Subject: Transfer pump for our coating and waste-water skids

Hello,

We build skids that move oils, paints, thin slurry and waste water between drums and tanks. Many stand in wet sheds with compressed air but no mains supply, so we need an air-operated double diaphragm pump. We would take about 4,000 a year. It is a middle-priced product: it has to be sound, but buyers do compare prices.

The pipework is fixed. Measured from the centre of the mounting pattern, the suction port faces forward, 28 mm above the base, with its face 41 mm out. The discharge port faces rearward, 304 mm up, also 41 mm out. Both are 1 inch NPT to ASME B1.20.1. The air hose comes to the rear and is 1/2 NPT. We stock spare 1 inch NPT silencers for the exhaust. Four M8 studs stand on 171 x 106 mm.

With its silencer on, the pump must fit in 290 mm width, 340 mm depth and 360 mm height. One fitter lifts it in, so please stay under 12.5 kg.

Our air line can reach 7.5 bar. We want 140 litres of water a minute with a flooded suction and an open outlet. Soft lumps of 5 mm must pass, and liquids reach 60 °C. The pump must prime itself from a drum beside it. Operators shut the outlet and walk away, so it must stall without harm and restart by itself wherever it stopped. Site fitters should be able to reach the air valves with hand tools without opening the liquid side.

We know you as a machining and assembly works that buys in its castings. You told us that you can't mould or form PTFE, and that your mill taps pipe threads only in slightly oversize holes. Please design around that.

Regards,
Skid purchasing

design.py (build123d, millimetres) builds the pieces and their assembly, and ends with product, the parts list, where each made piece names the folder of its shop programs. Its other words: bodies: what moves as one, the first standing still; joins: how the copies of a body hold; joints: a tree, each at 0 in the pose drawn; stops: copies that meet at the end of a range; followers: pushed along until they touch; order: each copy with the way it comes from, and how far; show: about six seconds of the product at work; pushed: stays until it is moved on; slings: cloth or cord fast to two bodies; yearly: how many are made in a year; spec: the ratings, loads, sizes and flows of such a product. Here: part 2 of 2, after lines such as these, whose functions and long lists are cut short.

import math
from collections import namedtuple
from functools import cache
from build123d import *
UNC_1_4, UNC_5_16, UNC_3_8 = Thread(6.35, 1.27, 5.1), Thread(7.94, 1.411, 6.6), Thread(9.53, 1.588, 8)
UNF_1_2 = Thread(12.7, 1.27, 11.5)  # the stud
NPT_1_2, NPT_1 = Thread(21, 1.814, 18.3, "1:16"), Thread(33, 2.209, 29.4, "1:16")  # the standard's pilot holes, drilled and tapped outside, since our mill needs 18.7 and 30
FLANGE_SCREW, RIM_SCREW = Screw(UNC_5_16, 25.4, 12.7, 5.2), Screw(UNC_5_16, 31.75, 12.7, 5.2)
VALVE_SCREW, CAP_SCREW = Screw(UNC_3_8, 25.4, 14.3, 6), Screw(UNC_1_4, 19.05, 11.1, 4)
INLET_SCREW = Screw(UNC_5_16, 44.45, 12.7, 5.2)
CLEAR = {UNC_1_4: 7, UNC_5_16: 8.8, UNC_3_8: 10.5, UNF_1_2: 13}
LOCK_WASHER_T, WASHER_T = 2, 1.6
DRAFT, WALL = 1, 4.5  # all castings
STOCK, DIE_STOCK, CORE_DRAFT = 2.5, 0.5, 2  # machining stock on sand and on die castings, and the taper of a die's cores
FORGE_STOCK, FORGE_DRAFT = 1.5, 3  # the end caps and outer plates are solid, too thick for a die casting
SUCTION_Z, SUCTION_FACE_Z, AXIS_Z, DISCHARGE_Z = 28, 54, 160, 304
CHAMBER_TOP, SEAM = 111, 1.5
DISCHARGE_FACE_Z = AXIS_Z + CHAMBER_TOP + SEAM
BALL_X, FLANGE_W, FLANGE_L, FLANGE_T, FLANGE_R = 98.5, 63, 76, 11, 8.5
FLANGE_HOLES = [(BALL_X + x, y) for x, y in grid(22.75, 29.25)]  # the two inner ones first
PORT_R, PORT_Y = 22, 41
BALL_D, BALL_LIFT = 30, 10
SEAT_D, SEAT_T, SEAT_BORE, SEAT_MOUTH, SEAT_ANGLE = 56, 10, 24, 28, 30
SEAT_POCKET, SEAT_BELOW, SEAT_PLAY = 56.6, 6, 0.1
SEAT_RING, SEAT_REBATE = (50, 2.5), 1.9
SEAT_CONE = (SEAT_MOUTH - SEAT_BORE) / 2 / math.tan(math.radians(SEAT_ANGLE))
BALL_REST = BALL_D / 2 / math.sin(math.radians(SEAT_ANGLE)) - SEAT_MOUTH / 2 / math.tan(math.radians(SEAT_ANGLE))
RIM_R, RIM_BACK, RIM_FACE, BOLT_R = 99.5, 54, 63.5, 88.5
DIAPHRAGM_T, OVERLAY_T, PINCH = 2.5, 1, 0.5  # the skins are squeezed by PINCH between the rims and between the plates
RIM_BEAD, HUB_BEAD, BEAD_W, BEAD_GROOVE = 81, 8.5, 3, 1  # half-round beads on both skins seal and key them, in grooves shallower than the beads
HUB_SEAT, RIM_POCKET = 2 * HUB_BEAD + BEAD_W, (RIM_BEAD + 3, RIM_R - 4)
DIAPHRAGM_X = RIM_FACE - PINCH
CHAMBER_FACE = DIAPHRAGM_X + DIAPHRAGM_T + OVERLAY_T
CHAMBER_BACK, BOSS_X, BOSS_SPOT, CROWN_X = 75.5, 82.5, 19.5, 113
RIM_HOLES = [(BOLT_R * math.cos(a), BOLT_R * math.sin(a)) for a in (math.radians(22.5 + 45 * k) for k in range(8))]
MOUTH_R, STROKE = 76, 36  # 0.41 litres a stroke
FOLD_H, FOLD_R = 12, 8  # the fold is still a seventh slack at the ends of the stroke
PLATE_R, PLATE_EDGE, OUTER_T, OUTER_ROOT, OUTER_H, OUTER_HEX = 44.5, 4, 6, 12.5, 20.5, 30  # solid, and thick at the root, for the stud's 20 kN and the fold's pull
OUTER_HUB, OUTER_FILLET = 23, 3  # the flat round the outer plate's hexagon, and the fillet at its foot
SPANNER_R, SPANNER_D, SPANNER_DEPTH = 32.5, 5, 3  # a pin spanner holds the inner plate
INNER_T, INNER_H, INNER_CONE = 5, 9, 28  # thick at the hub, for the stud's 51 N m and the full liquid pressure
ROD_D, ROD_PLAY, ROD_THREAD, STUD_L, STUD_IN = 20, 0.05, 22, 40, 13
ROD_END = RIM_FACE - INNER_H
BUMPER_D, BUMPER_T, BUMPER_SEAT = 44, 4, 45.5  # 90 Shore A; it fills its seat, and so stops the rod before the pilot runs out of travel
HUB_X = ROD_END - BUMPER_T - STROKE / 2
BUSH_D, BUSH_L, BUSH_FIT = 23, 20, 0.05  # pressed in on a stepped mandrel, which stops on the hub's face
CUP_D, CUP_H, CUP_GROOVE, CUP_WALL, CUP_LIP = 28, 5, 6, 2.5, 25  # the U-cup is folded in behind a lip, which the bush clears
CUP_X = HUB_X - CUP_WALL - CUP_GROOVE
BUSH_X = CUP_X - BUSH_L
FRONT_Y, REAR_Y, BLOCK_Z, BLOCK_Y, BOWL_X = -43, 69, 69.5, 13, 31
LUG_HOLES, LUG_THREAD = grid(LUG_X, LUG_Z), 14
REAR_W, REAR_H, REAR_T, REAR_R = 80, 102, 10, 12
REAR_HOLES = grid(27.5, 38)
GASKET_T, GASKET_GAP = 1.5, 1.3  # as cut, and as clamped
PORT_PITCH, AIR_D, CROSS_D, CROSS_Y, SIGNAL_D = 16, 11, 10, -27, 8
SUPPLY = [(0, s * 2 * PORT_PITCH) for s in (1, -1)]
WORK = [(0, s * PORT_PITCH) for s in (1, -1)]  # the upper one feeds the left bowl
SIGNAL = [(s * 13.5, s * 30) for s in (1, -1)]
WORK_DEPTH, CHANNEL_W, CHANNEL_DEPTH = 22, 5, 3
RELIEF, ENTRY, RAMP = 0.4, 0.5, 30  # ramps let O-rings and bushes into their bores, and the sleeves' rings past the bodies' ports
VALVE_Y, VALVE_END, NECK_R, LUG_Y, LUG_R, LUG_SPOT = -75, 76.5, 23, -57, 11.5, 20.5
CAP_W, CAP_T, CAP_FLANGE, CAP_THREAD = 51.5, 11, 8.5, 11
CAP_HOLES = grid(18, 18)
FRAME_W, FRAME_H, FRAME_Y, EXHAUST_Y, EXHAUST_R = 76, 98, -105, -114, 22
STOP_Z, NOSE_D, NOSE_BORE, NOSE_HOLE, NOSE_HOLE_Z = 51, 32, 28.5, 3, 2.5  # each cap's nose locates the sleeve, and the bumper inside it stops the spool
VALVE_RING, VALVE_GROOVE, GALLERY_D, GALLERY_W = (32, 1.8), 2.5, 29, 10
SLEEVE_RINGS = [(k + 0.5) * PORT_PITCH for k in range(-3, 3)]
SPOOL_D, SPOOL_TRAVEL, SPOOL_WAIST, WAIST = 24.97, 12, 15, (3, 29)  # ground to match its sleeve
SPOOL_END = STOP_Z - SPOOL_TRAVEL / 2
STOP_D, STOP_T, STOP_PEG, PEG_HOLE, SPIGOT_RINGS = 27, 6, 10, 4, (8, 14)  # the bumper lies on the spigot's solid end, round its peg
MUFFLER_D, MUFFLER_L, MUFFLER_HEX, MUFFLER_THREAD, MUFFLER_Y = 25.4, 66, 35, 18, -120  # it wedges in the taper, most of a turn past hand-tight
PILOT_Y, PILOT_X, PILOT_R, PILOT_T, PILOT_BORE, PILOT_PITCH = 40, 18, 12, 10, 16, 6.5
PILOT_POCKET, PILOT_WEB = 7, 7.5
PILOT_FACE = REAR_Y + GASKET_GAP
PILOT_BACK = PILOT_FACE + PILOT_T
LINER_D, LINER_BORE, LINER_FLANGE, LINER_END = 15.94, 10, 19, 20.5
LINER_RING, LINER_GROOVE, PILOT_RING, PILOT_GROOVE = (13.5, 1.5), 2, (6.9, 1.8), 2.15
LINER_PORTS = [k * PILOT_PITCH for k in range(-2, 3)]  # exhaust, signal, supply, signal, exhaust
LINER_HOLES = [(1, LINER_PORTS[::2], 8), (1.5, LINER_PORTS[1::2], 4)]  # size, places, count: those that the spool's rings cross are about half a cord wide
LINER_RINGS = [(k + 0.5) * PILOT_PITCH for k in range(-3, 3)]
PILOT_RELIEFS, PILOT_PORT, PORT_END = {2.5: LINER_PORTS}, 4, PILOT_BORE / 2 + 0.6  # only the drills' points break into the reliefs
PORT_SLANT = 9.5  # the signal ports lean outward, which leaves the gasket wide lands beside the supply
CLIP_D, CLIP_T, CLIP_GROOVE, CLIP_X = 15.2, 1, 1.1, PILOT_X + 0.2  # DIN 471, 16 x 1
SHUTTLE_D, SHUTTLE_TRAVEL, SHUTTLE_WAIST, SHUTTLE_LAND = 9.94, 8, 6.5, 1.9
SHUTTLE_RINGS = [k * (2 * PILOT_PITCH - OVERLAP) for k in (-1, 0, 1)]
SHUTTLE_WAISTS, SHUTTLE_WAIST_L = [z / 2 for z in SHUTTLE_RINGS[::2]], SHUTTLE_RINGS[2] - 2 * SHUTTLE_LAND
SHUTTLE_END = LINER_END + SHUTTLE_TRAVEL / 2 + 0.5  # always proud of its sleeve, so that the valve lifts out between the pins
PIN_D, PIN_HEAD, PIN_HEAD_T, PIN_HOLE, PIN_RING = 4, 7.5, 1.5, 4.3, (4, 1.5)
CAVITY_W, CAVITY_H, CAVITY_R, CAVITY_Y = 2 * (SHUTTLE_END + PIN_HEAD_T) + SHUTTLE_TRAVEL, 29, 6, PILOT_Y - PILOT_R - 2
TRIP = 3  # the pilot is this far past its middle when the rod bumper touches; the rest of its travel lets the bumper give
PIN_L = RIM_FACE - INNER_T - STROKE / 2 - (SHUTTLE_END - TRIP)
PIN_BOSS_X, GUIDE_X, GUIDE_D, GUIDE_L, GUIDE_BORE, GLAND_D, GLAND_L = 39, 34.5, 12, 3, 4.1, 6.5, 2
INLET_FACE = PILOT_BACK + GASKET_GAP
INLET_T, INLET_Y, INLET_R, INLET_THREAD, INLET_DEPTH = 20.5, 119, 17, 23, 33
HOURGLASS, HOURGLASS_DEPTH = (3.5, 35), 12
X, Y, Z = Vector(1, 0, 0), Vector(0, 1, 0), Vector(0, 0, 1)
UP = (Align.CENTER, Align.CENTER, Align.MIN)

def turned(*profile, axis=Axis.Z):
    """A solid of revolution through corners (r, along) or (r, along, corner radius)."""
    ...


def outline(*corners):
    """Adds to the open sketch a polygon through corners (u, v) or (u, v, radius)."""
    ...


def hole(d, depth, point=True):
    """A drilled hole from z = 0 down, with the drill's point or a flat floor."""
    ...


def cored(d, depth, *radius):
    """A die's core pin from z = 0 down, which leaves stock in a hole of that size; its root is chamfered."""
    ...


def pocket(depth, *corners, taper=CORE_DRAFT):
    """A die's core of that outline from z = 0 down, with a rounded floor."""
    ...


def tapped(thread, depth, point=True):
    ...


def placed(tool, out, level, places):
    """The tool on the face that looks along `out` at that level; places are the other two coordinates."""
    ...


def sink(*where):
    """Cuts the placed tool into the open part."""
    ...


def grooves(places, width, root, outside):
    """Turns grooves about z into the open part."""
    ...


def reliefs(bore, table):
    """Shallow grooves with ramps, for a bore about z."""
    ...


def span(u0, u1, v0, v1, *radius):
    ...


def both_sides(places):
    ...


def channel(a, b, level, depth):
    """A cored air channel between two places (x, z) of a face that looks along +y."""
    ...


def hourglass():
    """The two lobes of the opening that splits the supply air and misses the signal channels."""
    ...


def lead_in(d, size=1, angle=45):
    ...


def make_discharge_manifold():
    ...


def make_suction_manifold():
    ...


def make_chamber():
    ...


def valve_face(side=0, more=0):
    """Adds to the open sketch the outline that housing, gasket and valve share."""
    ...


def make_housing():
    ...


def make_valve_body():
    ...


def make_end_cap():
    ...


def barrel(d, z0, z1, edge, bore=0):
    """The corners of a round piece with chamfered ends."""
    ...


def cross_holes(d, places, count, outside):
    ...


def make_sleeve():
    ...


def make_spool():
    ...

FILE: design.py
def make_spool_bumper():
    with BuildPart() as bumper:
        peg, vent = STOP_PEG / 2, NOSE_HOLE / 2  # the vent evens the pressure behind the peg
        add(turned((vent, 0), (STOP_D / 2 - 1, 0), (STOP_D / 2 - 0.8, STOP_T - 2), (STOP_D / 2 - 0.05, STOP_T - 1.5), (STOP_D / 2, STOP_T), (peg + 0.3, STOP_T), (peg + 0.25, STOP_T + 2.3), (peg - 0.3, STOP_T + 3), (vent + 0.2, STOP_T + 3)))
        with BuildSketch():
            Rectangle(2 * STOP_D, 4)
            Rectangle(4, 2 * STOP_D)
        extrude(amount=3, taper=5, mode=Mode.SUBTRACT)  # pilot air reaches the spool's end through these
    return bumper.part


def rear_plate(y0, y1):
    with BuildPart() as plate:
        with BuildSketch(Plane.XZ.offset(-y0)):
            RectangleRounded(REAR_W, REAR_H, REAR_R)
        extrude(amount=y0 - y1, taper=DRAFT)
    return plate.part


def pilot_ports():
    """The five drillings to the sleeve: mouth, the way out, and depth."""
    for x, slant in zip(LINER_PORTS, (180, PORT_SLANT, 0, -PORT_SLANT, 180)):
        out = Y.rotate(Axis.Z, slant)
        depth = PILOT_R - PORT_END if out.Y < 0 else (PILOT_BACK - PILOT_Y - PORT_END) / out.Y
        yield Vector(x, PILOT_Y + math.copysign(PORT_END, out.Y)) + out * depth, out, depth


PILOT_CHANNELS = [((math.copysign(PILOT_PITCH + (PILOT_BACK - PILOT_POCKET / 2 - PILOT_Y - PORT_END) * math.tan(math.radians(PORT_SLANT)), x), 0), (x, z)) for x, z in SIGNAL]


def pilot_casting():
    r, x = PILOT_R, PILOT_X + DIE_STOCK
    with BuildPart() as nose:  # it reaches into the housing's cavity
        with BuildSketch(Plane.YZ):
            outline((PILOT_FACE, -r), (PILOT_Y - r, 0.8 - r, r - 1), (PILOT_Y - r, r - 0.8, r - 1), (PILOT_FACE, r))
        extrude(amount=x + 1, both=True)
        with BuildSketch():
            outline((x + 0.5, PILOT_FACE), (-x - 0.5, PILOT_FACE), (0.25 - x, PILOT_Y - r), (x - 0.25, PILOT_Y - r))
        extrude(amount=r, both=True, mode=Mode.INTERSECT)
    with BuildPart() as body:
        add(rear_plate(PILOT_BACK + DIE_STOCK, PILOT_FACE - DIE_STOCK))
        add(nose.part)
        fillet(body.edges(Select.NEW), 1)
    return body.part


def pilot_cores():
    """The supply and signal channels, and pockets beside the gasket's lands, all in the back."""
    side = pocket(PILOT_POCKET, (-36, -30, 2), (-19, -30, 6), (-19, -47.5, 2), (20, -47.5, 2), (20, -36.5, 2), (10, -36.5, 2), (9.5, -41.5, 2), (-10.5, -41.5, 2), (-8, -7, 2), (-19, -7, 6), (-20.5, 30, 2), (-36, 30, 2))
    spots = placed(cored(7, PILOT_POCKET + 0.2), Y, PILOT_BACK, [mouth for mouth, _ in PILOT_CHANNELS])  # the slanted drills start on these
    return [*(Location((0, PILOT_BACK, 0), (-90, 0, a)) * side for a in (0, 180)), *(channel(a, b, PILOT_BACK, PILOT_POCKET) for a, b in (SUPPLY, *PILOT_CHANNELS)), *spots]


def pilot_notches():
    """They thin the nose to a web round its drillings, from the right-hand side."""
    with BuildPart() as notch:
        with BuildSketch(Plane.YZ.offset(PILOT_X + 2)):
            outline(*span(PILOT_Y + PILOT_R, PILOT_FACE - 1.5, PILOT_WEB / 2, PILOT_R + 4, 2))
        extrude(amount=PILOT_X + 2, dir=-X, taper=DRAFT)
    return [notch.part, mirror(notch.part, Plane.XY)]


def make_pilot_body():
    with BuildPart() as body:
        add(pilot_casting())
        add([*pilot_cores(), *(turn * notch for notch in pilot_notches() for turn in (Rot(), Rot(Y=180)))], mode=Mode.SUBTRACT)
        split(bisect_by=Plane((0, PILOT_BACK, 0), z_dir=-Y))
        with BuildSketch(Plane.XZ.offset(-PILOT_FACE)):
            Rectangle(REAR_W + 2, REAR_H + 2)
            Rectangle(2 * PILOT_X, 2 * PILOT_R, mode=Mode.SUBTRACT)
        extrude(amount=PILOT_FACE, mode=Mode.SUBTRACT)  # the gasket's face and the ends of the nose
        sink(hole(PILOT_BORE, 2 * PILOT_X), X, PILOT_X, [(PILOT_Y, 0)])
        for s in (1, -1):
            sink(lead_in(PILOT_BORE, ENTRY, RAMP), s * X, s * PILOT_X, [(PILOT_Y, 0)])
        add([Pos(Y=PILOT_Y) * Rot(Y=90) * relief for relief in reliefs(PILOT_BORE, PILOT_RELIEFS)], mode=Mode.SUBTRACT)
        add([Plane(mouth, x_dir=Z, z_dir=out) * hole(PILOT_PORT, depth) for mouth, out, depth in pilot_ports()], mode=Mode.SUBTRACT)
        for d, places in ((AIR_D, SUPPLY), (PILOT_PORT, SIGNAL), (CLEAR[UNC_5_16], REAR_HOLES)):
            sink(hole(d, PILOT_T), Y, PILOT_BACK, places)
    return body.part


def make_pilot_sleeve():
    with BuildPart() as sleeve:
        add(turned(*barrel(LINER_D, -LINER_END, LINER_END, 0.3, LINER_BORE)))
        add(Pos(Z=-LINER_END) * ring(LINER_BORE, LINER_FLANGE, LINER_END - PILOT_X))
        grooves(LINER_RINGS + LINER_PORTS, LINER_GROOVE, LINER_RING[0], LINER_D)
        grooves([CLIP_X + CLIP_GROOVE / 2], CLIP_GROOVE, CLIP_D, LINER_D)
        for row in LINER_HOLES:
            cross_holes(*row, LINER_D)
        for s in (1, -1):
            sink(lead_in(LINER_BORE, ENTRY, RAMP), s * Z, s * LINER_END, [(0, 0)])
    return sleeve.part

def make_pilot_spool():
    with BuildPart() as spool:
        add(turned(*barrel(SHUTTLE_D, -SHUTTLE_END, SHUTTLE_END, 0.5)))
        grooves(SHUTTLE_WAISTS, SHUTTLE_WAIST_L, SHUTTLE_WAIST, SHUTTLE_D)
        grooves(SHUTTLE_RINGS, PILOT_GROOVE, PILOT_RING[0], SHUTTLE_D)
    return spool.part


PIN_PROFILE = [(0, 0), (PIN_HEAD / 2, 0), (PIN_HEAD / 2, PIN_HEAD_T), (PIN_D / 2, PIN_HEAD_T), *barrel(PIN_D, 0, PIN_L, 0.5)[3:]]


def make_actuator_pin():
    return turned(*PIN_PROFILE)


GUIDE_PROFILE = [(GUIDE_BORE / 2, 0), (GUIDE_D / 2 - 0.05, 0), *barrel(GUIDE_D - 0.1, 0, GUIDE_L, 0.3, GUIDE_BORE)[3:]]


def make_pin_bushing():
    return turned(*GUIDE_PROFILE)


@cache
def inlet_casting():
    """A tray with four screw bosses, a spine over the hourglass, and ribs to the port."""
    floor, (x, z) = Plane.XZ.offset(-INLET_FACE - 3.5), REAR_HOLES[3]
    with BuildPart() as body:
        add(rear_plate(INLET_FACE - DIE_STOCK, INLET_FACE + 9))
        with BuildSketch(Plane.XZ.offset(-INLET_FACE - 9)):
            RectangleRounded(REAR_W - 7, REAR_H - 7, REAR_R - 3.5)
        extrude(amount=5, taper=CORE_DRAFT, mode=Mode.SUBTRACT)
        with BuildSketch(floor):
            with Locations((0, z), (0, 0), (0, -z)):
                Rectangle(2 * x, WALL)
            with Locations((x, 0), (-x, 0)):
                Rectangle(WALL, 2 * z)
        extrude(amount=-HOURGLASS_DEPTH + 1, taper=CORE_DRAFT)
        with BuildSketch(floor):
            SlotOverall(2 * z + 9, 18, rotation=90)
        extrude(amount=-HOURGLASS_DEPTH, taper=CORE_DRAFT)
        add(placed(turned((0, 2), (10.8, 2), (10.2, INLET_T, 1), (0, INLET_T)), Y, INLET_FACE, REAR_HOLES))
        add(turned((0, INLET_FACE), (INLET_R, INLET_FACE), (INLET_R - 0.7, INLET_Y + DIE_STOCK), (0, INLET_Y + DIE_STOCK), axis=Axis.Y))
    return body.part


def inlet_cores():
    return [extrude(Plane.XZ.offset(DIE_STOCK - INLET_FACE) * lobe, HOURGLASS_DEPTH + DIE_STOCK, Y, taper=CORE_DRAFT) for lobe in hourglass()]


def make_inlet_cap():
    with BuildPart() as cap:
        add(inlet_casting())
        add(inlet_cores(), mode=Mode.SUBTRACT)
        split(bisect_by=Plane((0, INLET_FACE, 0), z_dir=Y))
        split(bisect_by=Plane((0, INLET_Y, 0), z_dir=-Y))
        sink(hole(NPT_1_2.d, INLET_THREAD, False), Y, INLET_Y, [(0, 0)])
        sink(hole(NPT_1_2.drill, INLET_DEPTH, False), Y, INLET_Y, [(0, 0)])
        sink(lead_in(NPT_1_2.d), Y, INLET_Y, [(0, 0)])
        sink(hole(CLEAR[UNC_5_16], INLET_T), -Y, INLET_FACE, REAR_HOLES)
    return cap.part


def punch(d, places):
    with Locations(*places):
        Circle(d / 2, mode=Mode.SUBTRACT)


def make_valve_gasket():
    with BuildPart() as gasket:
        with BuildSketch():
            valve_face()
            punch(CLEAR[UNC_3_8], LUG_HOLES)
            punch(AIR_D, SUPPLY + WORK)
            punch(CHANNEL_W, [*both_sides(SIGNAL), (0, 0)])  # on both diagonals, so that either face may lie outward
        extrude(amount=GASKET_T)
    return gasket.part


def make_pilot_gasket():
    with BuildPart() as gasket:
        with BuildSketch():
            RectangleRounded(REAR_W, REAR_H, REAR_R)
            RectangleRounded(CAVITY_W, CAVITY_H, CAVITY_R, mode=Mode.SUBTRACT)
            punch(CLEAR[UNC_5_16], REAR_HOLES)
            punch(AIR_D, SUPPLY)
            punch(CHANNEL_W, both_sides(SIGNAL))
        extrude(amount=GASKET_T)
    return gasket.part


def make_inlet_gasket():
    with BuildSketch() as opening:
        add(hourglass())
    with BuildPart() as gasket:
        with BuildSketch():
            RectangleRounded(REAR_W, REAR_H, REAR_R)
            add(opening.sketch, mode=Mode.SUBTRACT)
            punch(CLEAR[UNC_5_16], REAR_HOLES)
        extrude(amount=GASKET_T)
    return gasket.part


def make_rod():
    r = (ROD_D - ROD_PLAY) / 2
    with BuildPart() as rod:
        add(turned((0, -ROD_END), (r - 1, -ROD_END), (r, 3 - ROD_END), (r, ROD_END - 3), (r - 1, ROD_END), (0, ROD_END)))
        for s in (1, -1):
            sink(tapped(UNF_1_2, ROD_THREAD), s * Z, s * ROD_END, [(0, 0)])
    return rod.part


def ring(bore, outside, thickness):
    return turned(*span(bore / 2, outside / 2, 0, thickness))


def make_rod_bumper():
    return ring(ROD_D - 0.5, BUMPER_D, BUMPER_T)  # it grips the rod


INNER_BACK = [(BUMPER_D / 2, 0), (INNER_CONE, INNER_H - INNER_T), (PLATE_R, INNER_H - INNER_T)]


def make_inner_plate():
    with BuildPart() as plate:
        add(turned((0, 0), *INNER_BACK, (PLATE_R, INNER_H, PLATE_EDGE), (0, INNER_H)))
        sink(hole(UNF_1_2.d, INNER_H), Z, INNER_H, [(0, 0)])  # tapped: screwed onto the stud, it clamps the skins against the outer plate
        sink(hole(HUB_SEAT, BEAD_GROOVE, False), Z, INNER_H, [(0, 0)])
        sink(hole(SPANNER_D, SPANNER_DEPTH, False), -Z, INNER_H - INNER_T, both_sides([(SPANNER_R, 0)]))
    return plate.part


def outer_plate_forging():
    rim = PLATE_R + FORGE_STOCK
    with BuildPart() as plate:
        with BuildSketch(Plane.XY.offset(OUTER_T)) as plan:
            RegularPolygon(OUTER_HEX / 2 + 0.4, 6, major_radius=False)
            fillet(plan.vertices(), 2.5)
        extrude(amount=OUTER_H - OUTER_T, taper=FORGE_DRAFT)
        fillet(plate.edges().group_by(Axis.Z)[-1], 1)
        add(turned((0, -FORGE_STOCK), (rim + 0.4, -FORGE_STOCK), (rim, OUTER_T - 0.4, 1.5), (OUTER_HUB, OUTER_ROOT, 10), (0, OUTER_ROOT)))
        fillet(plate.edges(Select.NEW), OUTER_FILLET)
    return plate.part


def make_outer_plate():
    with BuildPart() as plate:
        add(outer_plate_forging())
        add(turned((0, 0), (PLATE_R, 0, PLATE_EDGE), (PLATE_R, 2 * OUTER_H), (0, 2 * OUTER_H)), mode=Mode.INTERSECT)
        sink(hole(HUB_SEAT, BEAD_GROOVE, False), -Z, 0, [(0, 0)])
        sink(tapped(UNF_1_2, STUD_IN + 2, False), -Z, 0, [(0, 0)])
    return plate.part


def membrane_line(z):
    """Draws, as (r, z), the skin that lies z over the diaphragm's air side: flat, one fold for the stroke, flat."""
    inner, outer, small = PLATE_R - 2, MOUTH_R, FOLD_R
    half, big = (outer - inner) / 2, ((outer - inner) ** 2 / 4 + FOLD_H**2) / (2 * FOLD_H) - small
    turn = math.degrees(math.asin(half / (big + small)))
    lead = Line((0, z), (inner, z))
    for radius, angle in ((small - z + DIAPHRAGM_T / 2, turn), (big + z - DIAPHRAGM_T / 2, -2 * turn), (small - z + DIAPHRAGM_T / 2, turn)):
        lead = JernArc(lead @ 1, lead % 1, radius, angle)
    Line(lead @ 1, (RIM_R, z))


def membrane(z0, z1):
    """A skin from z0 to z1, with its beads on the z1 side."""
    with BuildPart() as skin:
        with BuildSketch(Plane.XZ):
            with BuildLine():
                membrane_line(z0)
                membrane_line(z1)
                Line((0, z0), (0, z1))
                Line((RIM_R, z0), (RIM_R, z1))
            make_face()
            with Locations((HUB_BEAD, z1), (RIM_BEAD, z1)):
                Circle(BEAD_W / 2, arc_size=math.copysign(180, z1 - z0), align=None)
        revolve()
        sink(hole(CLEAR[UNC_5_16], 5), Z, max(z0, z1), RIM_HOLES)
        sink(hole(CLEAR[UNF_1_2], 5), Z, max(z0, z1), [(0, 0)])
    return skin.part


def make_diaphragm():
    return membrane(DIAPHRAGM_T, 0)


def make_overlay():
    return membrane(DIAPHRAGM_T, DIAPHRAGM_T + OVERLAY_T)


def make_seat():
    """Both faces are alike, so it goes in either way up."""
    step = SEAT_RING[0] / 2
    lower = [(SEAT_BORE / 2, SEAT_CONE), (SEAT_MOUTH / 2, 0), (step, 0), (step, SEAT_REBATE), (SEAT_D / 2, SEAT_REBATE)]
    return turned(*lower, *((r, SEAT_T - z) for r, z in reversed(lower)))


# Bought parts
def hexagon(flats, height):
    with BuildPart() as head:
        with BuildSketch():
            RegularPolygon(flats / 2, 6, major_radius=False)
        extrude(amount=height)
        add(turned((0, 0), (flats, 0), (flats, height - 0.29 * flats), (flats / 2 - 0.1, height), (0, height)), mode=Mode.INTERSECT)
    return head.part


def make_screw(screw):
    with BuildPart() as bolt:
        add(hexagon(screw.flats, screw.head))
        add(turned(*barrel(screw.thread.d, -screw.length, 1, 0.7)))
    return bolt.part


def make_muffler():
    with BuildPart() as muffler:
        add(hexagon(MUFFLER_HEX, 8))
        add(turned(*barrel(NPT_1.d, -MUFFLER_THREAD, 2, 1)))
        Cylinder(MUFFLER_D / 2, MUFFLER_L, align=UP)
        sink(hole(MUFFLER_D - 3, MUFFLER_L + MUFFLER_THREAD - 1.5, False), -Z, -MUFFLER_THREAD, [(0, 0)])
        add([Rot(Z=45 * row) * Pos(MUFFLER_D / 2, 0, MUFFLER_L - 5.5 - 7.5 * k - 3 * (row % 2)) * Rot(Y=90) * hole(3.2, 3, False) for row in range(8) for k in range(6)], mode=Mode.SUBTRACT)
    return muffler.part


def make_lock_washer():
    with BuildPart() as washer:
        add(ring(8.2, 14.8, LOCK_WASHER_T))
        with Locations(Location((7.4, 0, LOCK_WASHER_T / 2), (30, 0, 0))):
            Box(7.4, 0.5, 8, mode=Mode.SUBTRACT)
    return washer.part


def make_o_ring(bore, cord):
    return Torus((bore + cord) / 2, cord / 2)


def make_u_cup():
    r, w = ROD_D / 2, (CUP_D - ROD_D) / 2
    return turned((r + w / 2, 2.7), (r + 1.2, CUP_H), (r + 0.3, CUP_H), (r - 0.4, 4), (r + 0.2, 2), (r + 0.2, 0), (r + w - 0.2, 0), (r + w - 0.2, 2), (r + w + 0.37, 4), (r + w - 0.3, CUP_H), (r + w - 1.2, CUP_H))


def make_circlip():
    with BuildPart() as clip:
        with BuildSketch():
            with Locations((0, 0.4)):
                Circle(CLIP_D / 2 + 1.8)
            with Locations((0, -CLIP_D / 2 - 0.7)):
                RectangleRounded(10, 4.4, 1)
            Circle(CLIP_D / 2, mode=Mode.SUBTRACT)
            Rectangle(3.3, CLIP_D, align=(Align.CENTER, Align.MAX), mode=Mode.SUBTRACT)
            punch(1.7, [(-3.3, -8.9), (3.3, -8.9)])
        extrude(amount=CLIP_T)
    return clip.part


def make_push_in_ring():
    with BuildPart() as retainer:
        with BuildSketch():
            with PolarLocations(GUIDE_D / 2 - 1, 6):
                Rectangle(3, 2)
            Circle(GUIDE_D / 2 - 1)
            Circle(GUIDE_D / 2 + 0.12, mode=Mode.INTERSECT)
            Circle(3.3, mode=Mode.SUBTRACT)
        extrude(amount=0.4)
    return retainer.part


if __name__ == "__main__":
    middle = Pos(Z=AXIS_Z)
    sides = [middle, middle * Rot(Z=180)]  # right, left

    def along_rod(x, y=0, z=0):
        return [middle * Plane((s * x, y, z), x_dir=Y, z_dir=s * X).location for s in (1, -1)]

    def on_face(y, out, places):
        return [middle * Plane((x, y, z), x_dir=X, z_dir=out).location for x, z in places]

    def gasket_at(y):
        return on_face(y + (GASKET_T - GASKET_GAP) / 2, -Y, [(0, 0)])[0]

    valve = middle * Pos(Y=VALVE_Y)
    valve_ends = [valve, valve * Rot(X=180)]
    pilot = middle * Pos(Y=PILOT_Y) * Rot(Y=90)
    shuttle = pilot * Pos(Z=-SHUTTLE_TRAVEL / 2)
    seats = [Pos(s * BALL_X, 0, z - SEAT_BELOW) for z in (SUCTION_FACE_Z, AXIS_Z + CHAMBER_TOP) for s in (1, -1)]
    flange_screws = [Pos(x, y, z) * turn for z, turn in ((SUCTION_FACE_Z - FLANGE_T, Rot(X=180)), (DISCHARGE_FACE_Z + FLANGE_T, Rot())) for x, y in both_sides(FLANGE_HOLES)]
    inlet_screws = on_face(INLET_FACE + INLET_T, Y, REAR_HOLES)

    def copies(piece, places):
        return [place * piece for place in places]

    assembly = Compound(children=[
        middle * make_housing(),  # Housing-1
        *copies(make_chamber(), sides),  # Chamber
        make_suction_manifold(),  # Suction manifold-1
        Pos(Z=DISCHARGE_FACE_Z) * make_discharge_manifold(),  # Discharge manifold-1
        *copies(make_seat(), seats),  # Seat
        *copies(make_o_ring(*SEAT_RING), [seat * Pos(Z=z) for z in (SEAT_REBATE / 2, SEAT_T - SEAT_REBATE / 2) for seat in seats]),  # Seat O-ring
        *copies(Sphere(BALL_D / 2), [seat * Pos(Z=SEAT_T + BALL_REST) for seat in seats]),  # Ball
        *copies(make_lock_washer(), flange_screws),  # Lock washer
        *copies(make_screw(FLANGE_SCREW), [place * Pos(Z=LOCK_WASHER_T) for place in flange_screws]),  # Flange screw
        *copies(make_screw(RIM_SCREW), [side * Plane((BOSS_X, y, z), x_dir=Z, z_dir=X).location for side in sides for y, z in RIM_HOLES]),  # Rim screw
        along_rod(0)[0] * make_rod(),  # Rod-1
        *copies(ring(ROD_D, BUSH_D + BUSH_FIT, BUSH_L), along_rod(BUSH_X)),  # Bush
        *copies(make_u_cup(), along_rod(CUP_X)),  # U-cup
        *copies(make_rod_bumper(), along_rod(ROD_END - BUMPER_T)),  # Rod bumper
        *copies(make_inner_plate(), along_rod(ROD_END)),  # Inner plate
        *copies(make_diaphragm(), along_rod(DIAPHRAGM_X)),  # Diaphragm
        *copies(make_overlay(), along_rod(DIAPHRAGM_X)),  # Overlay
        *copies(make_outer_plate(), along_rod(CHAMBER_FACE)),  # Outer plate
        *copies(turned(*barrel(UNF_1_2.d, -STUD_L, 0, 0.7)), along_rod(CHAMBER_FACE + STUD_IN)),  # Stud
        middle * make_valve_body(),  # Valve body-1
        gasket_at(FRONT_Y) * make_valve_gasket(),  # Valve gasket-1
        *copies(make_screw(VALVE_SCREW), [place * Rot(Z=30) for place in on_face(LUG_Y, -Y, LUG_HOLES)]),  # Valve screw
        valve * Rot(Z=30) * make_sleeve(),  # Sleeve-1
        *copies(make_o_ring(*VALVE_RING), [valve * Pos(Z=z) for z in SLEEVE_RINGS]),  # Sleeve O-ring
        valve * Pos(Z=-SPOOL_TRAVEL / 2) * make_spool(),  # Spool-1
        *copies(make_spool_bumper(), [end * Pos(Z=STOP_Z) for end in valve_ends]),  # Spool bumper
        *copies(make_end_cap(), [end * Pos(Z=VALVE_END) for end in valve_ends]),  # End cap
        *copies(make_o_ring(*VALVE_RING), [end * Pos(Z=VALVE_END - z) for end in valve_ends for z in SPIGOT_RINGS]),  # Cap O-ring
        *copies(make_screw(CAP_SCREW), [end * Pos(x, y, VALVE_END + CAP_T) for end in valve_ends for x, y in CAP_HOLES]),  # Cap screw
        on_face(MUFFLER_Y, -Y, [(0, 0)])[0] * make_muffler(),  # Muffler-1
        gasket_at(PILOT_FACE) * make_pilot_gasket(),  # Pilot gasket-1
        middle * make_pilot_body(),  # Pilot body-1
        pilot * make_pilot_sleeve(),  # Pilot sleeve-1
        *copies(make_o_ring(*LINER_RING), [pilot * Pos(Z=z) for z in LINER_RINGS]),  # Pilot sleeve O-ring
        pilot * Pos(Z=CLIP_X) * Rot(Z=180) * make_circlip(),  # Circlip-1
        shuttle * make_pilot_spool(),  # Pilot spool-1
        *copies(make_o_ring(*PILOT_RING), [shuttle * Pos(Z=z) for z in SHUTTLE_RINGS]),  # Pilot spool O-ring
        *copies(make_actuator_pin(), [shuttle * turn * Pos(Z=SHUTTLE_END) for turn in (Rot(), Rot(X=180))]),  # Actuator pin
        *copies(make_o_ring(*PIN_RING), along_rod(GUIDE_X - GLAND_L / 2, PILOT_Y)),  # Pin O-ring
        *copies(make_pin_bushing(), along_rod(GUIDE_X, PILOT_Y)),  # Pin bushing
        *copies(make_push_in_ring(), along_rod(GUIDE_X + GUIDE_L, PILOT_Y)),  # Retaining ring
        gasket_at(INLET_FACE) * make_inlet_gasket(),  # Inlet gasket-1
        middle * make_inlet_cap(),  # Inlet cap-1
        *copies(ring(8.4, 16, WASHER_T), inlet_screws),  # Washer
        *copies(make_screw(INLET_SCREW), [place * Pos(Z=WASHER_T) for place in inlet_screws]),  # Inlet screw
    ])


def names(piece, first, last=None):
    return [f"{piece}-{k}" for k in range(first, (last or first) + 1)]


def put(copies, way, travel, **more):
    return {"put": copies, "from": list(way), "travel": travel, **more}


def male(thread, start, end):
    return {"male": True, "d": thread.d, "pitch": thread.pitch, **({"taper": thread.taper} if thread.taper else {}), "from": [0, 0, start], "to": [0, 0, end]}


def made(name, material, finish, **more):
    return {name: {"folder": name.lower().replace(" ", "_"), "material": material, "finish": finish, **more}}


def bought(name, what, material, finish, **more):
    return {name: {"bought": what, "material": material, "finish": finish, **more}}


def bought_screw(name, size, screw, lock=", with locking patch"):
    return bought(name, f"hex cap screw {size}, grade 5{lock}", "zinc steel", "zinc steel", threads=[male(screw.thread, 0, -screw.length)])


def bought_ring(name, size, compound="NBR"):
    return bought(name, "ORING {}x{}".format(*size), f"rubber {compound}", "black rubber")

def slide(name, at, axis, start, end, **more):
    return {"name": name, "type": "slide", "on": "frame", "moves": name, "at": list(at), "axis": list(axis), "range": [start, end], **more}


CASTING = "aluminium A356"  # ordered in temper T6
DIE_CASTING = "aluminium A380"
FORGING = "aluminium 6061-T6"
GREY, RATED_BAR = "light grey paint", 8.6
BALLS = {"right inlet ball": (BALL_X, SUCTION_FACE_Z), "left inlet ball": (-BALL_X, SUCTION_FACE_Z), "right outlet ball": (BALL_X, AXIS_Z + CHAMBER_TOP), "left outlet ball": (-BALL_X, AXIS_Z + CHAMBER_TOP)}
RIGHT_PUMPS = {"right inlet ball": 0, "left inlet ball": BALL_LIFT, "right outlet ball": BALL_LIFT, "left outlet ball": 0}
LEFT_PUMPS = {ball: BALL_LIFT - lift for ball, lift in RIGHT_PUMPS.items()}
SIDES = ((1, X), (2, -X))
TRIPPED = SHUTTLE_TRAVEL / 2 - TRIP, SHUTTLE_TRAVEL / 2 + TRIP  # where the plates leave the pilot
SUCTION, DISCHARGE = [0, 3 - PORT_Y, SUCTION_Z], [0, PORT_Y - 3, DISCHARGE_Z]
AIR_IN, AIR_OUT = [0, INLET_Y - 3, AXIS_Z], [0, EXHAUST_Y + 14, AXIS_Z]
AIR_ROOMS = [  # both bowls and both ends of the main spool: a point in each, where it is fed, and where it is vented
    *(([s * (HUB_X + 8), CROSS_Y, AXIS_Z - s * PORT_PITCH], {"spool": fed}, {"spool": SPOOL_TRAVEL - fed}) for s, fed in ((1, 0), (-1, SPOOL_TRAVEL))),
    *(([0, VALVE_Y, AXIS_Z + s * SPOOL_END], {"pilot": fed, "spool": at}, {"pilot": SHUTTLE_TRAVEL - fed, "spool": at}) for s, fed, at in zip((1, -1), TRIPPED, (0, SPOOL_TRAVEL))),
]

product = {
    "name": "Air-operated double diaphragm pump",
    "yearly": 4000,
    "pieces": {
        **{k: v for name in ("Housing", "Suction manifold", "Discharge manifold", "Valve body") for k, v in made(name, CASTING, GREY).items()},
        **made("Chamber", DIE_CASTING, GREY),
        **made("End cap", FORGING, GREY),
        **made("Inlet cap", DIE_CASTING, GREY),
        **made("Pilot body", DIE_CASTING, "aluminium"),
        **made("Outer plate", FORGING, "aluminium"),
        **made("Inner plate", "alloy steel 42CrMo4", "zinc steel"),  # the bar is ordered quenched and tempered; plated, since the air is wet
        **made("Rod", "stainless steel 303", "stainless steel"),
        **made("Seat", "stainless steel 316", "stainless steel"),
        **made("Sleeve", "stainless steel 420", "stainless steel"),
        **made("Spool", "stainless steel 420", "stainless steel"),
        **made("Pilot sleeve", "brass C360", "brass"),
        **made("Pilot spool", "stainless steel 303", "stainless steel"),
        **made("Actuator pin", "stainless steel 303", "stainless steel"),
        **made("Pin bushing", "acetal (POM)", "white plastic"),
        **made("Spool bumper", "TPU", "black plastic"),
        **made("Diaphragm", "TPE", "black plastic"),
        **made("Overlay", "rubber FKM", "black rubber"),
        **{k: v for name in ("Rod bumper", "Valve gasket", "Pilot gasket", "Inlet gasket") for k, v in made(name, "rubber NBR", "black rubber").items()},
        **bought_screw("Flange screw", "5/16-18 x 1", FLANGE_SCREW, lock=""),
        **bought_screw("Rim screw", "5/16-18 x 1 1/4", RIM_SCREW),
        **bought_screw("Inlet screw", "5/16-18 x 1 3/4", INLET_SCREW),
        **bought_screw("Valve screw", "3/8-16 x 1", VALVE_SCREW),
        **bought_screw("Cap screw", "1/4-20 x 3/4", CAP_SCREW),
        **bought("Stud", "threaded stud 1/2-20 x 40, A2-70, with locking patch", "stainless steel 304", "stainless steel", threads=[male(UNF_1_2, 0, -STUD_L)]),
        **bought("Lock washer", "spring lock washer 5/16", "zinc steel", "zinc steel"),
        "Washer": {"bought": "ISO7089 M8"},
        **bought("Ball", "ground PTFE valve ball, 30 mm", "PTFE", "white plastic", grams=31),
        **bought("Bush", "wrapped composite bush 20 x 23 x 20", "mild steel strip with sintered bronze and PTFE lining", "tin-plated steel", grams=15),
        **bought("U-cup", "U-cup rod seal 20 x 28 x 5, nitrile", "rubber NBR", "black rubber"),
        **bought("Circlip", "shaft circlip DIN 471 16 x 1, groove 15.2 x 1.1", "spring steel", "blackened steel", flexible=True),
        **bought("Retaining ring", "push-in toothed retaining ring for a 12 mm bore, stainless", "stainless spring steel 301", "stainless steel", flexible=True),
        **bought("Muffler", "pneumatic exhaust muffler 1 NPT, perforated metal", "aluminium", "aluminium", threads=[male(NPT_1, 0, -MUFFLER_THREAD)]),
        **bought_ring("Seat O-ring", SEAT_RING, "FKM in FEP sheath"),
        **bought_ring("Sleeve O-ring", VALVE_RING),
        **bought_ring("Cap O-ring", VALVE_RING),
        **bought_ring("Pilot sleeve O-ring", LINER_RING),
        **bought_ring("Pilot spool O-ring", PILOT_RING),
        **bought_ring("Pin O-ring", PIN_RING),
    },
    "bodies": {
        "frame": ["Housing-1"],
        "rod": ["Rod-1", *(f"{piece}-{k}" for piece in ("Rod bumper", "Inner plate", "Outer plate", "Stud") for k in (1, 2))],
        "spool": ["Spool-1"],
        "pilot": ["Pilot spool-1", *names("Pilot spool O-ring", 1, 3), *names("Actuator pin", 1, 2)],  # the pins are loose and only bear on the spool's ends
        **{ball: names("Ball", k) for k, ball in enumerate(BALLS, 1)},
    },
    "joins": [
        *([f"{piece}-{k}", "Housing-1", "press"] for piece in ("Bush", "Retaining ring") for k in (1, 2)),  # a retaining ring holds by its teeth, which bite
        *([f"Spool bumper-{k}", f"End cap-{k}", "press"] for k in (1, 2)),
        *([f"Rod bumper-{k}", "Rod-1", "press"] for k in (1, 2)),
    ],
    "joints": [
        slide("rod", (0, 0, AXIS_Z), X, -STROKE / 2, STROKE / 2, holds_by="load"),
        slide("spool", (0, VALVE_Y, AXIS_Z), Z, 0, SPOOL_TRAVEL, holds_by="load"),
        slide("pilot", (0, PILOT_Y, AXIS_Z), X, 0, SHUTTLE_TRAVEL, holds_by=["Pilot spool O-ring-2", "Pilot sleeve-1"]),
        *(slide(ball, (x, 0, z + SEAT_T - SEAT_BELOW + BALL_REST), Z, 0, BALL_LIFT, holds_by="load") for ball, (x, z) in BALLS.items()),  # a ball also turns and sways between its fingers
    ],
    "stops": [
        {"joint": "rod", "at": STROKE / 2, "between": ["Rod bumper-2", "Housing-1"]},
        {"joint": "rod", "at": -STROKE / 2, "between": ["Rod bumper-1", "Housing-1"]},
        {"joint": "spool", "at": SPOOL_TRAVEL, "between": ["Spool-1", "Spool bumper-1"]},
        {"joint": "spool", "at": 0, "between": ["Spool-1", "Spool bumper-2"]},
        {"joint": "pilot", "at": SHUTTLE_TRAVEL, "between": ["Actuator pin-1", "Housing-1"]},
        {"joint": "pilot", "at": 0, "between": ["Actuator pin-2", "Housing-1"]},
        *({"joint": ball, "at": 0, "between": [f"Ball-{k}", f"Seat-{k}"]} for k, ball in enumerate(BALLS, 1)),
        *({"joint": ball, "at": BALL_LIFT, "between": [f"Ball-{k}", cage]} for (k, ball), cage in zip(enumerate(BALLS, 1), [*names("Chamber", 1, 2), *2 * ["Discharge manifold-1"]])),
    ],
    "followers": [{"joint": "pilot", "between": [f"Actuator pin-{k}", f"Inner plate-{k}"], "pushed": True} for k in (2, 1)],
    "slings": [[f"{piece}-{k}", "frame", "rod"] for piece in ("Diaphragm", "Overlay") for k in (1, 2)],  # moulded skins that roll in their fold; the bumpers stop the rod
    "order": [
        {"put": ["Housing-1"]},
        *(put(names(piece, k), way, 70) for piece in ("Bush", "U-cup", "Pin O-ring", "Pin bushing", "Retaining ring") for k, way in SIDES),  # a U-cup goes in folded
        {"put": ["Actuator pin-2"], "path": [[PIN_L, 0, 0], [0, 80, 0]]},
        {"put": ["Actuator pin-1"], "path": [[-PIN_L, 0, 0], [0, 80, 0]]},
        put(["Pilot gasket-1"], Y, 40),
        {"group": "pilot sleeve", "steps": [{"put": ["Pilot sleeve-1"]}, put(names("Pilot sleeve O-ring", 1, 6), X, 50)]},
        {"group": "pilot spool", "steps": [{"put": ["Pilot spool-1"]}, put(names("Pilot spool O-ring", 1, 3), X, 50)]},
        {"group": "pilot valve", "steps": [{"put": ["Pilot body-1"]}, put(["@pilot sleeve"], -X, 60), put(["Circlip-1"], X, 20), put(["@pilot spool"], -X, 60)]},
        put(["@pilot valve"], Y, 90, aside={"Actuator pin-1": [SHUTTLE_TRAVEL, 0, 0]}),
        put(["Inlet gasket-1"], Y, 40),
        put(["Inlet cap-1"], Y, 40),
        put(names("Washer", 1, 4), Y, 30),
        put(names("Inlet screw", 1, 4), Y, 60),
        {"group": "sleeve", "steps": [{"put": ["Sleeve-1"]}, put(names("Sleeve O-ring", 1, 6), Z, 110)]},
        *({"group": f"end cap {k}", "steps": [{"put": names("End cap", k)}, put(names("Cap O-ring", 2 * k - 1, 2 * k), -way, 30), put(names("Spool bumper", k), -way, 20)]} for k, way in ((1, Z), (2, -Z))),
        {"group": "air valve", "steps": [
            {"put": ["Valve body-1"]}, put(["@sleeve"], Z, 140), put(["Spool-1"], Z, 140),
            *(step for k, way in ((1, Z), (2, -Z)) for step in (put([f"@end cap {k}"], way, 40), put(names("Cap screw", 4 * k - 3, 4 * k), way, 30)))]},
        put(["Valve gasket-1"], -Y, 70),
        put(["@air valve"], -Y, 80),
        put(names("Valve screw", 1, 4), -Y, 70),
        put(["Rod-1"], X, 140),
        *({"group": f"diaphragm {k}", "steps": [{"put": names("Outer plate", k)}, *(put(names(piece, k), -way, 45) for piece in ("Stud", "Overlay", "Diaphragm", "Inner plate"))]} for k, way in SIDES),
        *(put(copies, way, 60) for k, way in SIDES for copies in (names("Rod bumper", k), [f"@diaphragm {k}"])),  # screwed in, hexagon against hexagon, and tightened on until the rim holes line up
        *(put(copies, way, 60) for k, way in SIDES for copies in (names("Chamber", k), names("Rim screw", 8 * k - 7, 8 * k))),
        *(put(copies, -Z, 60) for copies in (names("Ball", 1, 2), names("Seat O-ring", 5, 6), names("Seat", 1, 2), names("Seat O-ring", 1, 2), ["Suction manifold-1"])),  # with the pump turned over
        put(names("Lock washer", 1, 8), -Z, 60),
        put(names("Flange screw", 1, 8), -Z, 70),
        *(put(copies, Z, 50) for copies in (names("Seat O-ring", 3, 4), names("Seat", 3, 4), names("Seat O-ring", 7, 8), names("Ball", 3, 4), ["Discharge manifold-1"], names("Lock washer", 9, 16), names("Flange screw", 9, 16))),
        put(["Muffler-1"], -Y, 40),
    ],
    "show": [
        {"move": RIGHT_PUMPS, "seconds": 0.3},
        {"move": {"rod": STROKE / 2 - 6}, "seconds": 0.7, "steady": True},
        {"move": {"rod": STROKE / 2}, "seconds": 0.9, "steady": True},
        {"move": {"spool": SPOOL_TRAVEL, **LEFT_PUMPS}, "seconds": 0.4},
        {"move": {"rod": 6 - STROKE / 2}, "seconds": 1.7, "steady": True},
        {"move": {"rod": -STROKE / 2}, "seconds": 0.9, "steady": True},
        {"move": {"spool": 0, **RIGHT_PUMPS}, "seconds": 0.4},
        {"move": {"rod": 0}, "seconds": 1, "steady": True},
    ],
    "spec": {
        "size": [260, 305, 326],
        "grams": 11200,
        "mates": [["Suction manifold-1", "1 NPT"], ["Discharge manifold-1", "1 NPT"], ["Inlet cap-1", "1/2 NPT"]],
        "loads": [{"in": copy, "bar": RATED_BAR} for copy in ("Chamber-1", "Discharge manifold-1", "Housing-1", "Valve body-1")],
        "flows": [
            {"of": "water", "bar": RATED_BAR, "in": SUCTION, "out": DISCHARGE, "open": dict.fromkeys(BALLS, BALL_LIFT), "bore": 6},
            *({"of": "water", "bar": RATED_BAR, "in": DISCHARGE, "out": SUCTION, "open": dict.fromkeys(BALLS, BALL_LIFT), "shut": balls} for balls in (RIGHT_PUMPS, LEFT_PUMPS)),  # nothing runs back
            *({"of": "air", "bar": RATED_BAR, "in": AIR_IN, "out": room, "open": fed, "shut": vented} for room, fed, vented in AIR_ROOMS),
            *({"of": "air", "bar": RATED_BAR, "in": room, "out": AIR_OUT, "open": vented, "shut": fed} for room, fed, vented in AIR_ROOMS),
        ],
    },
}
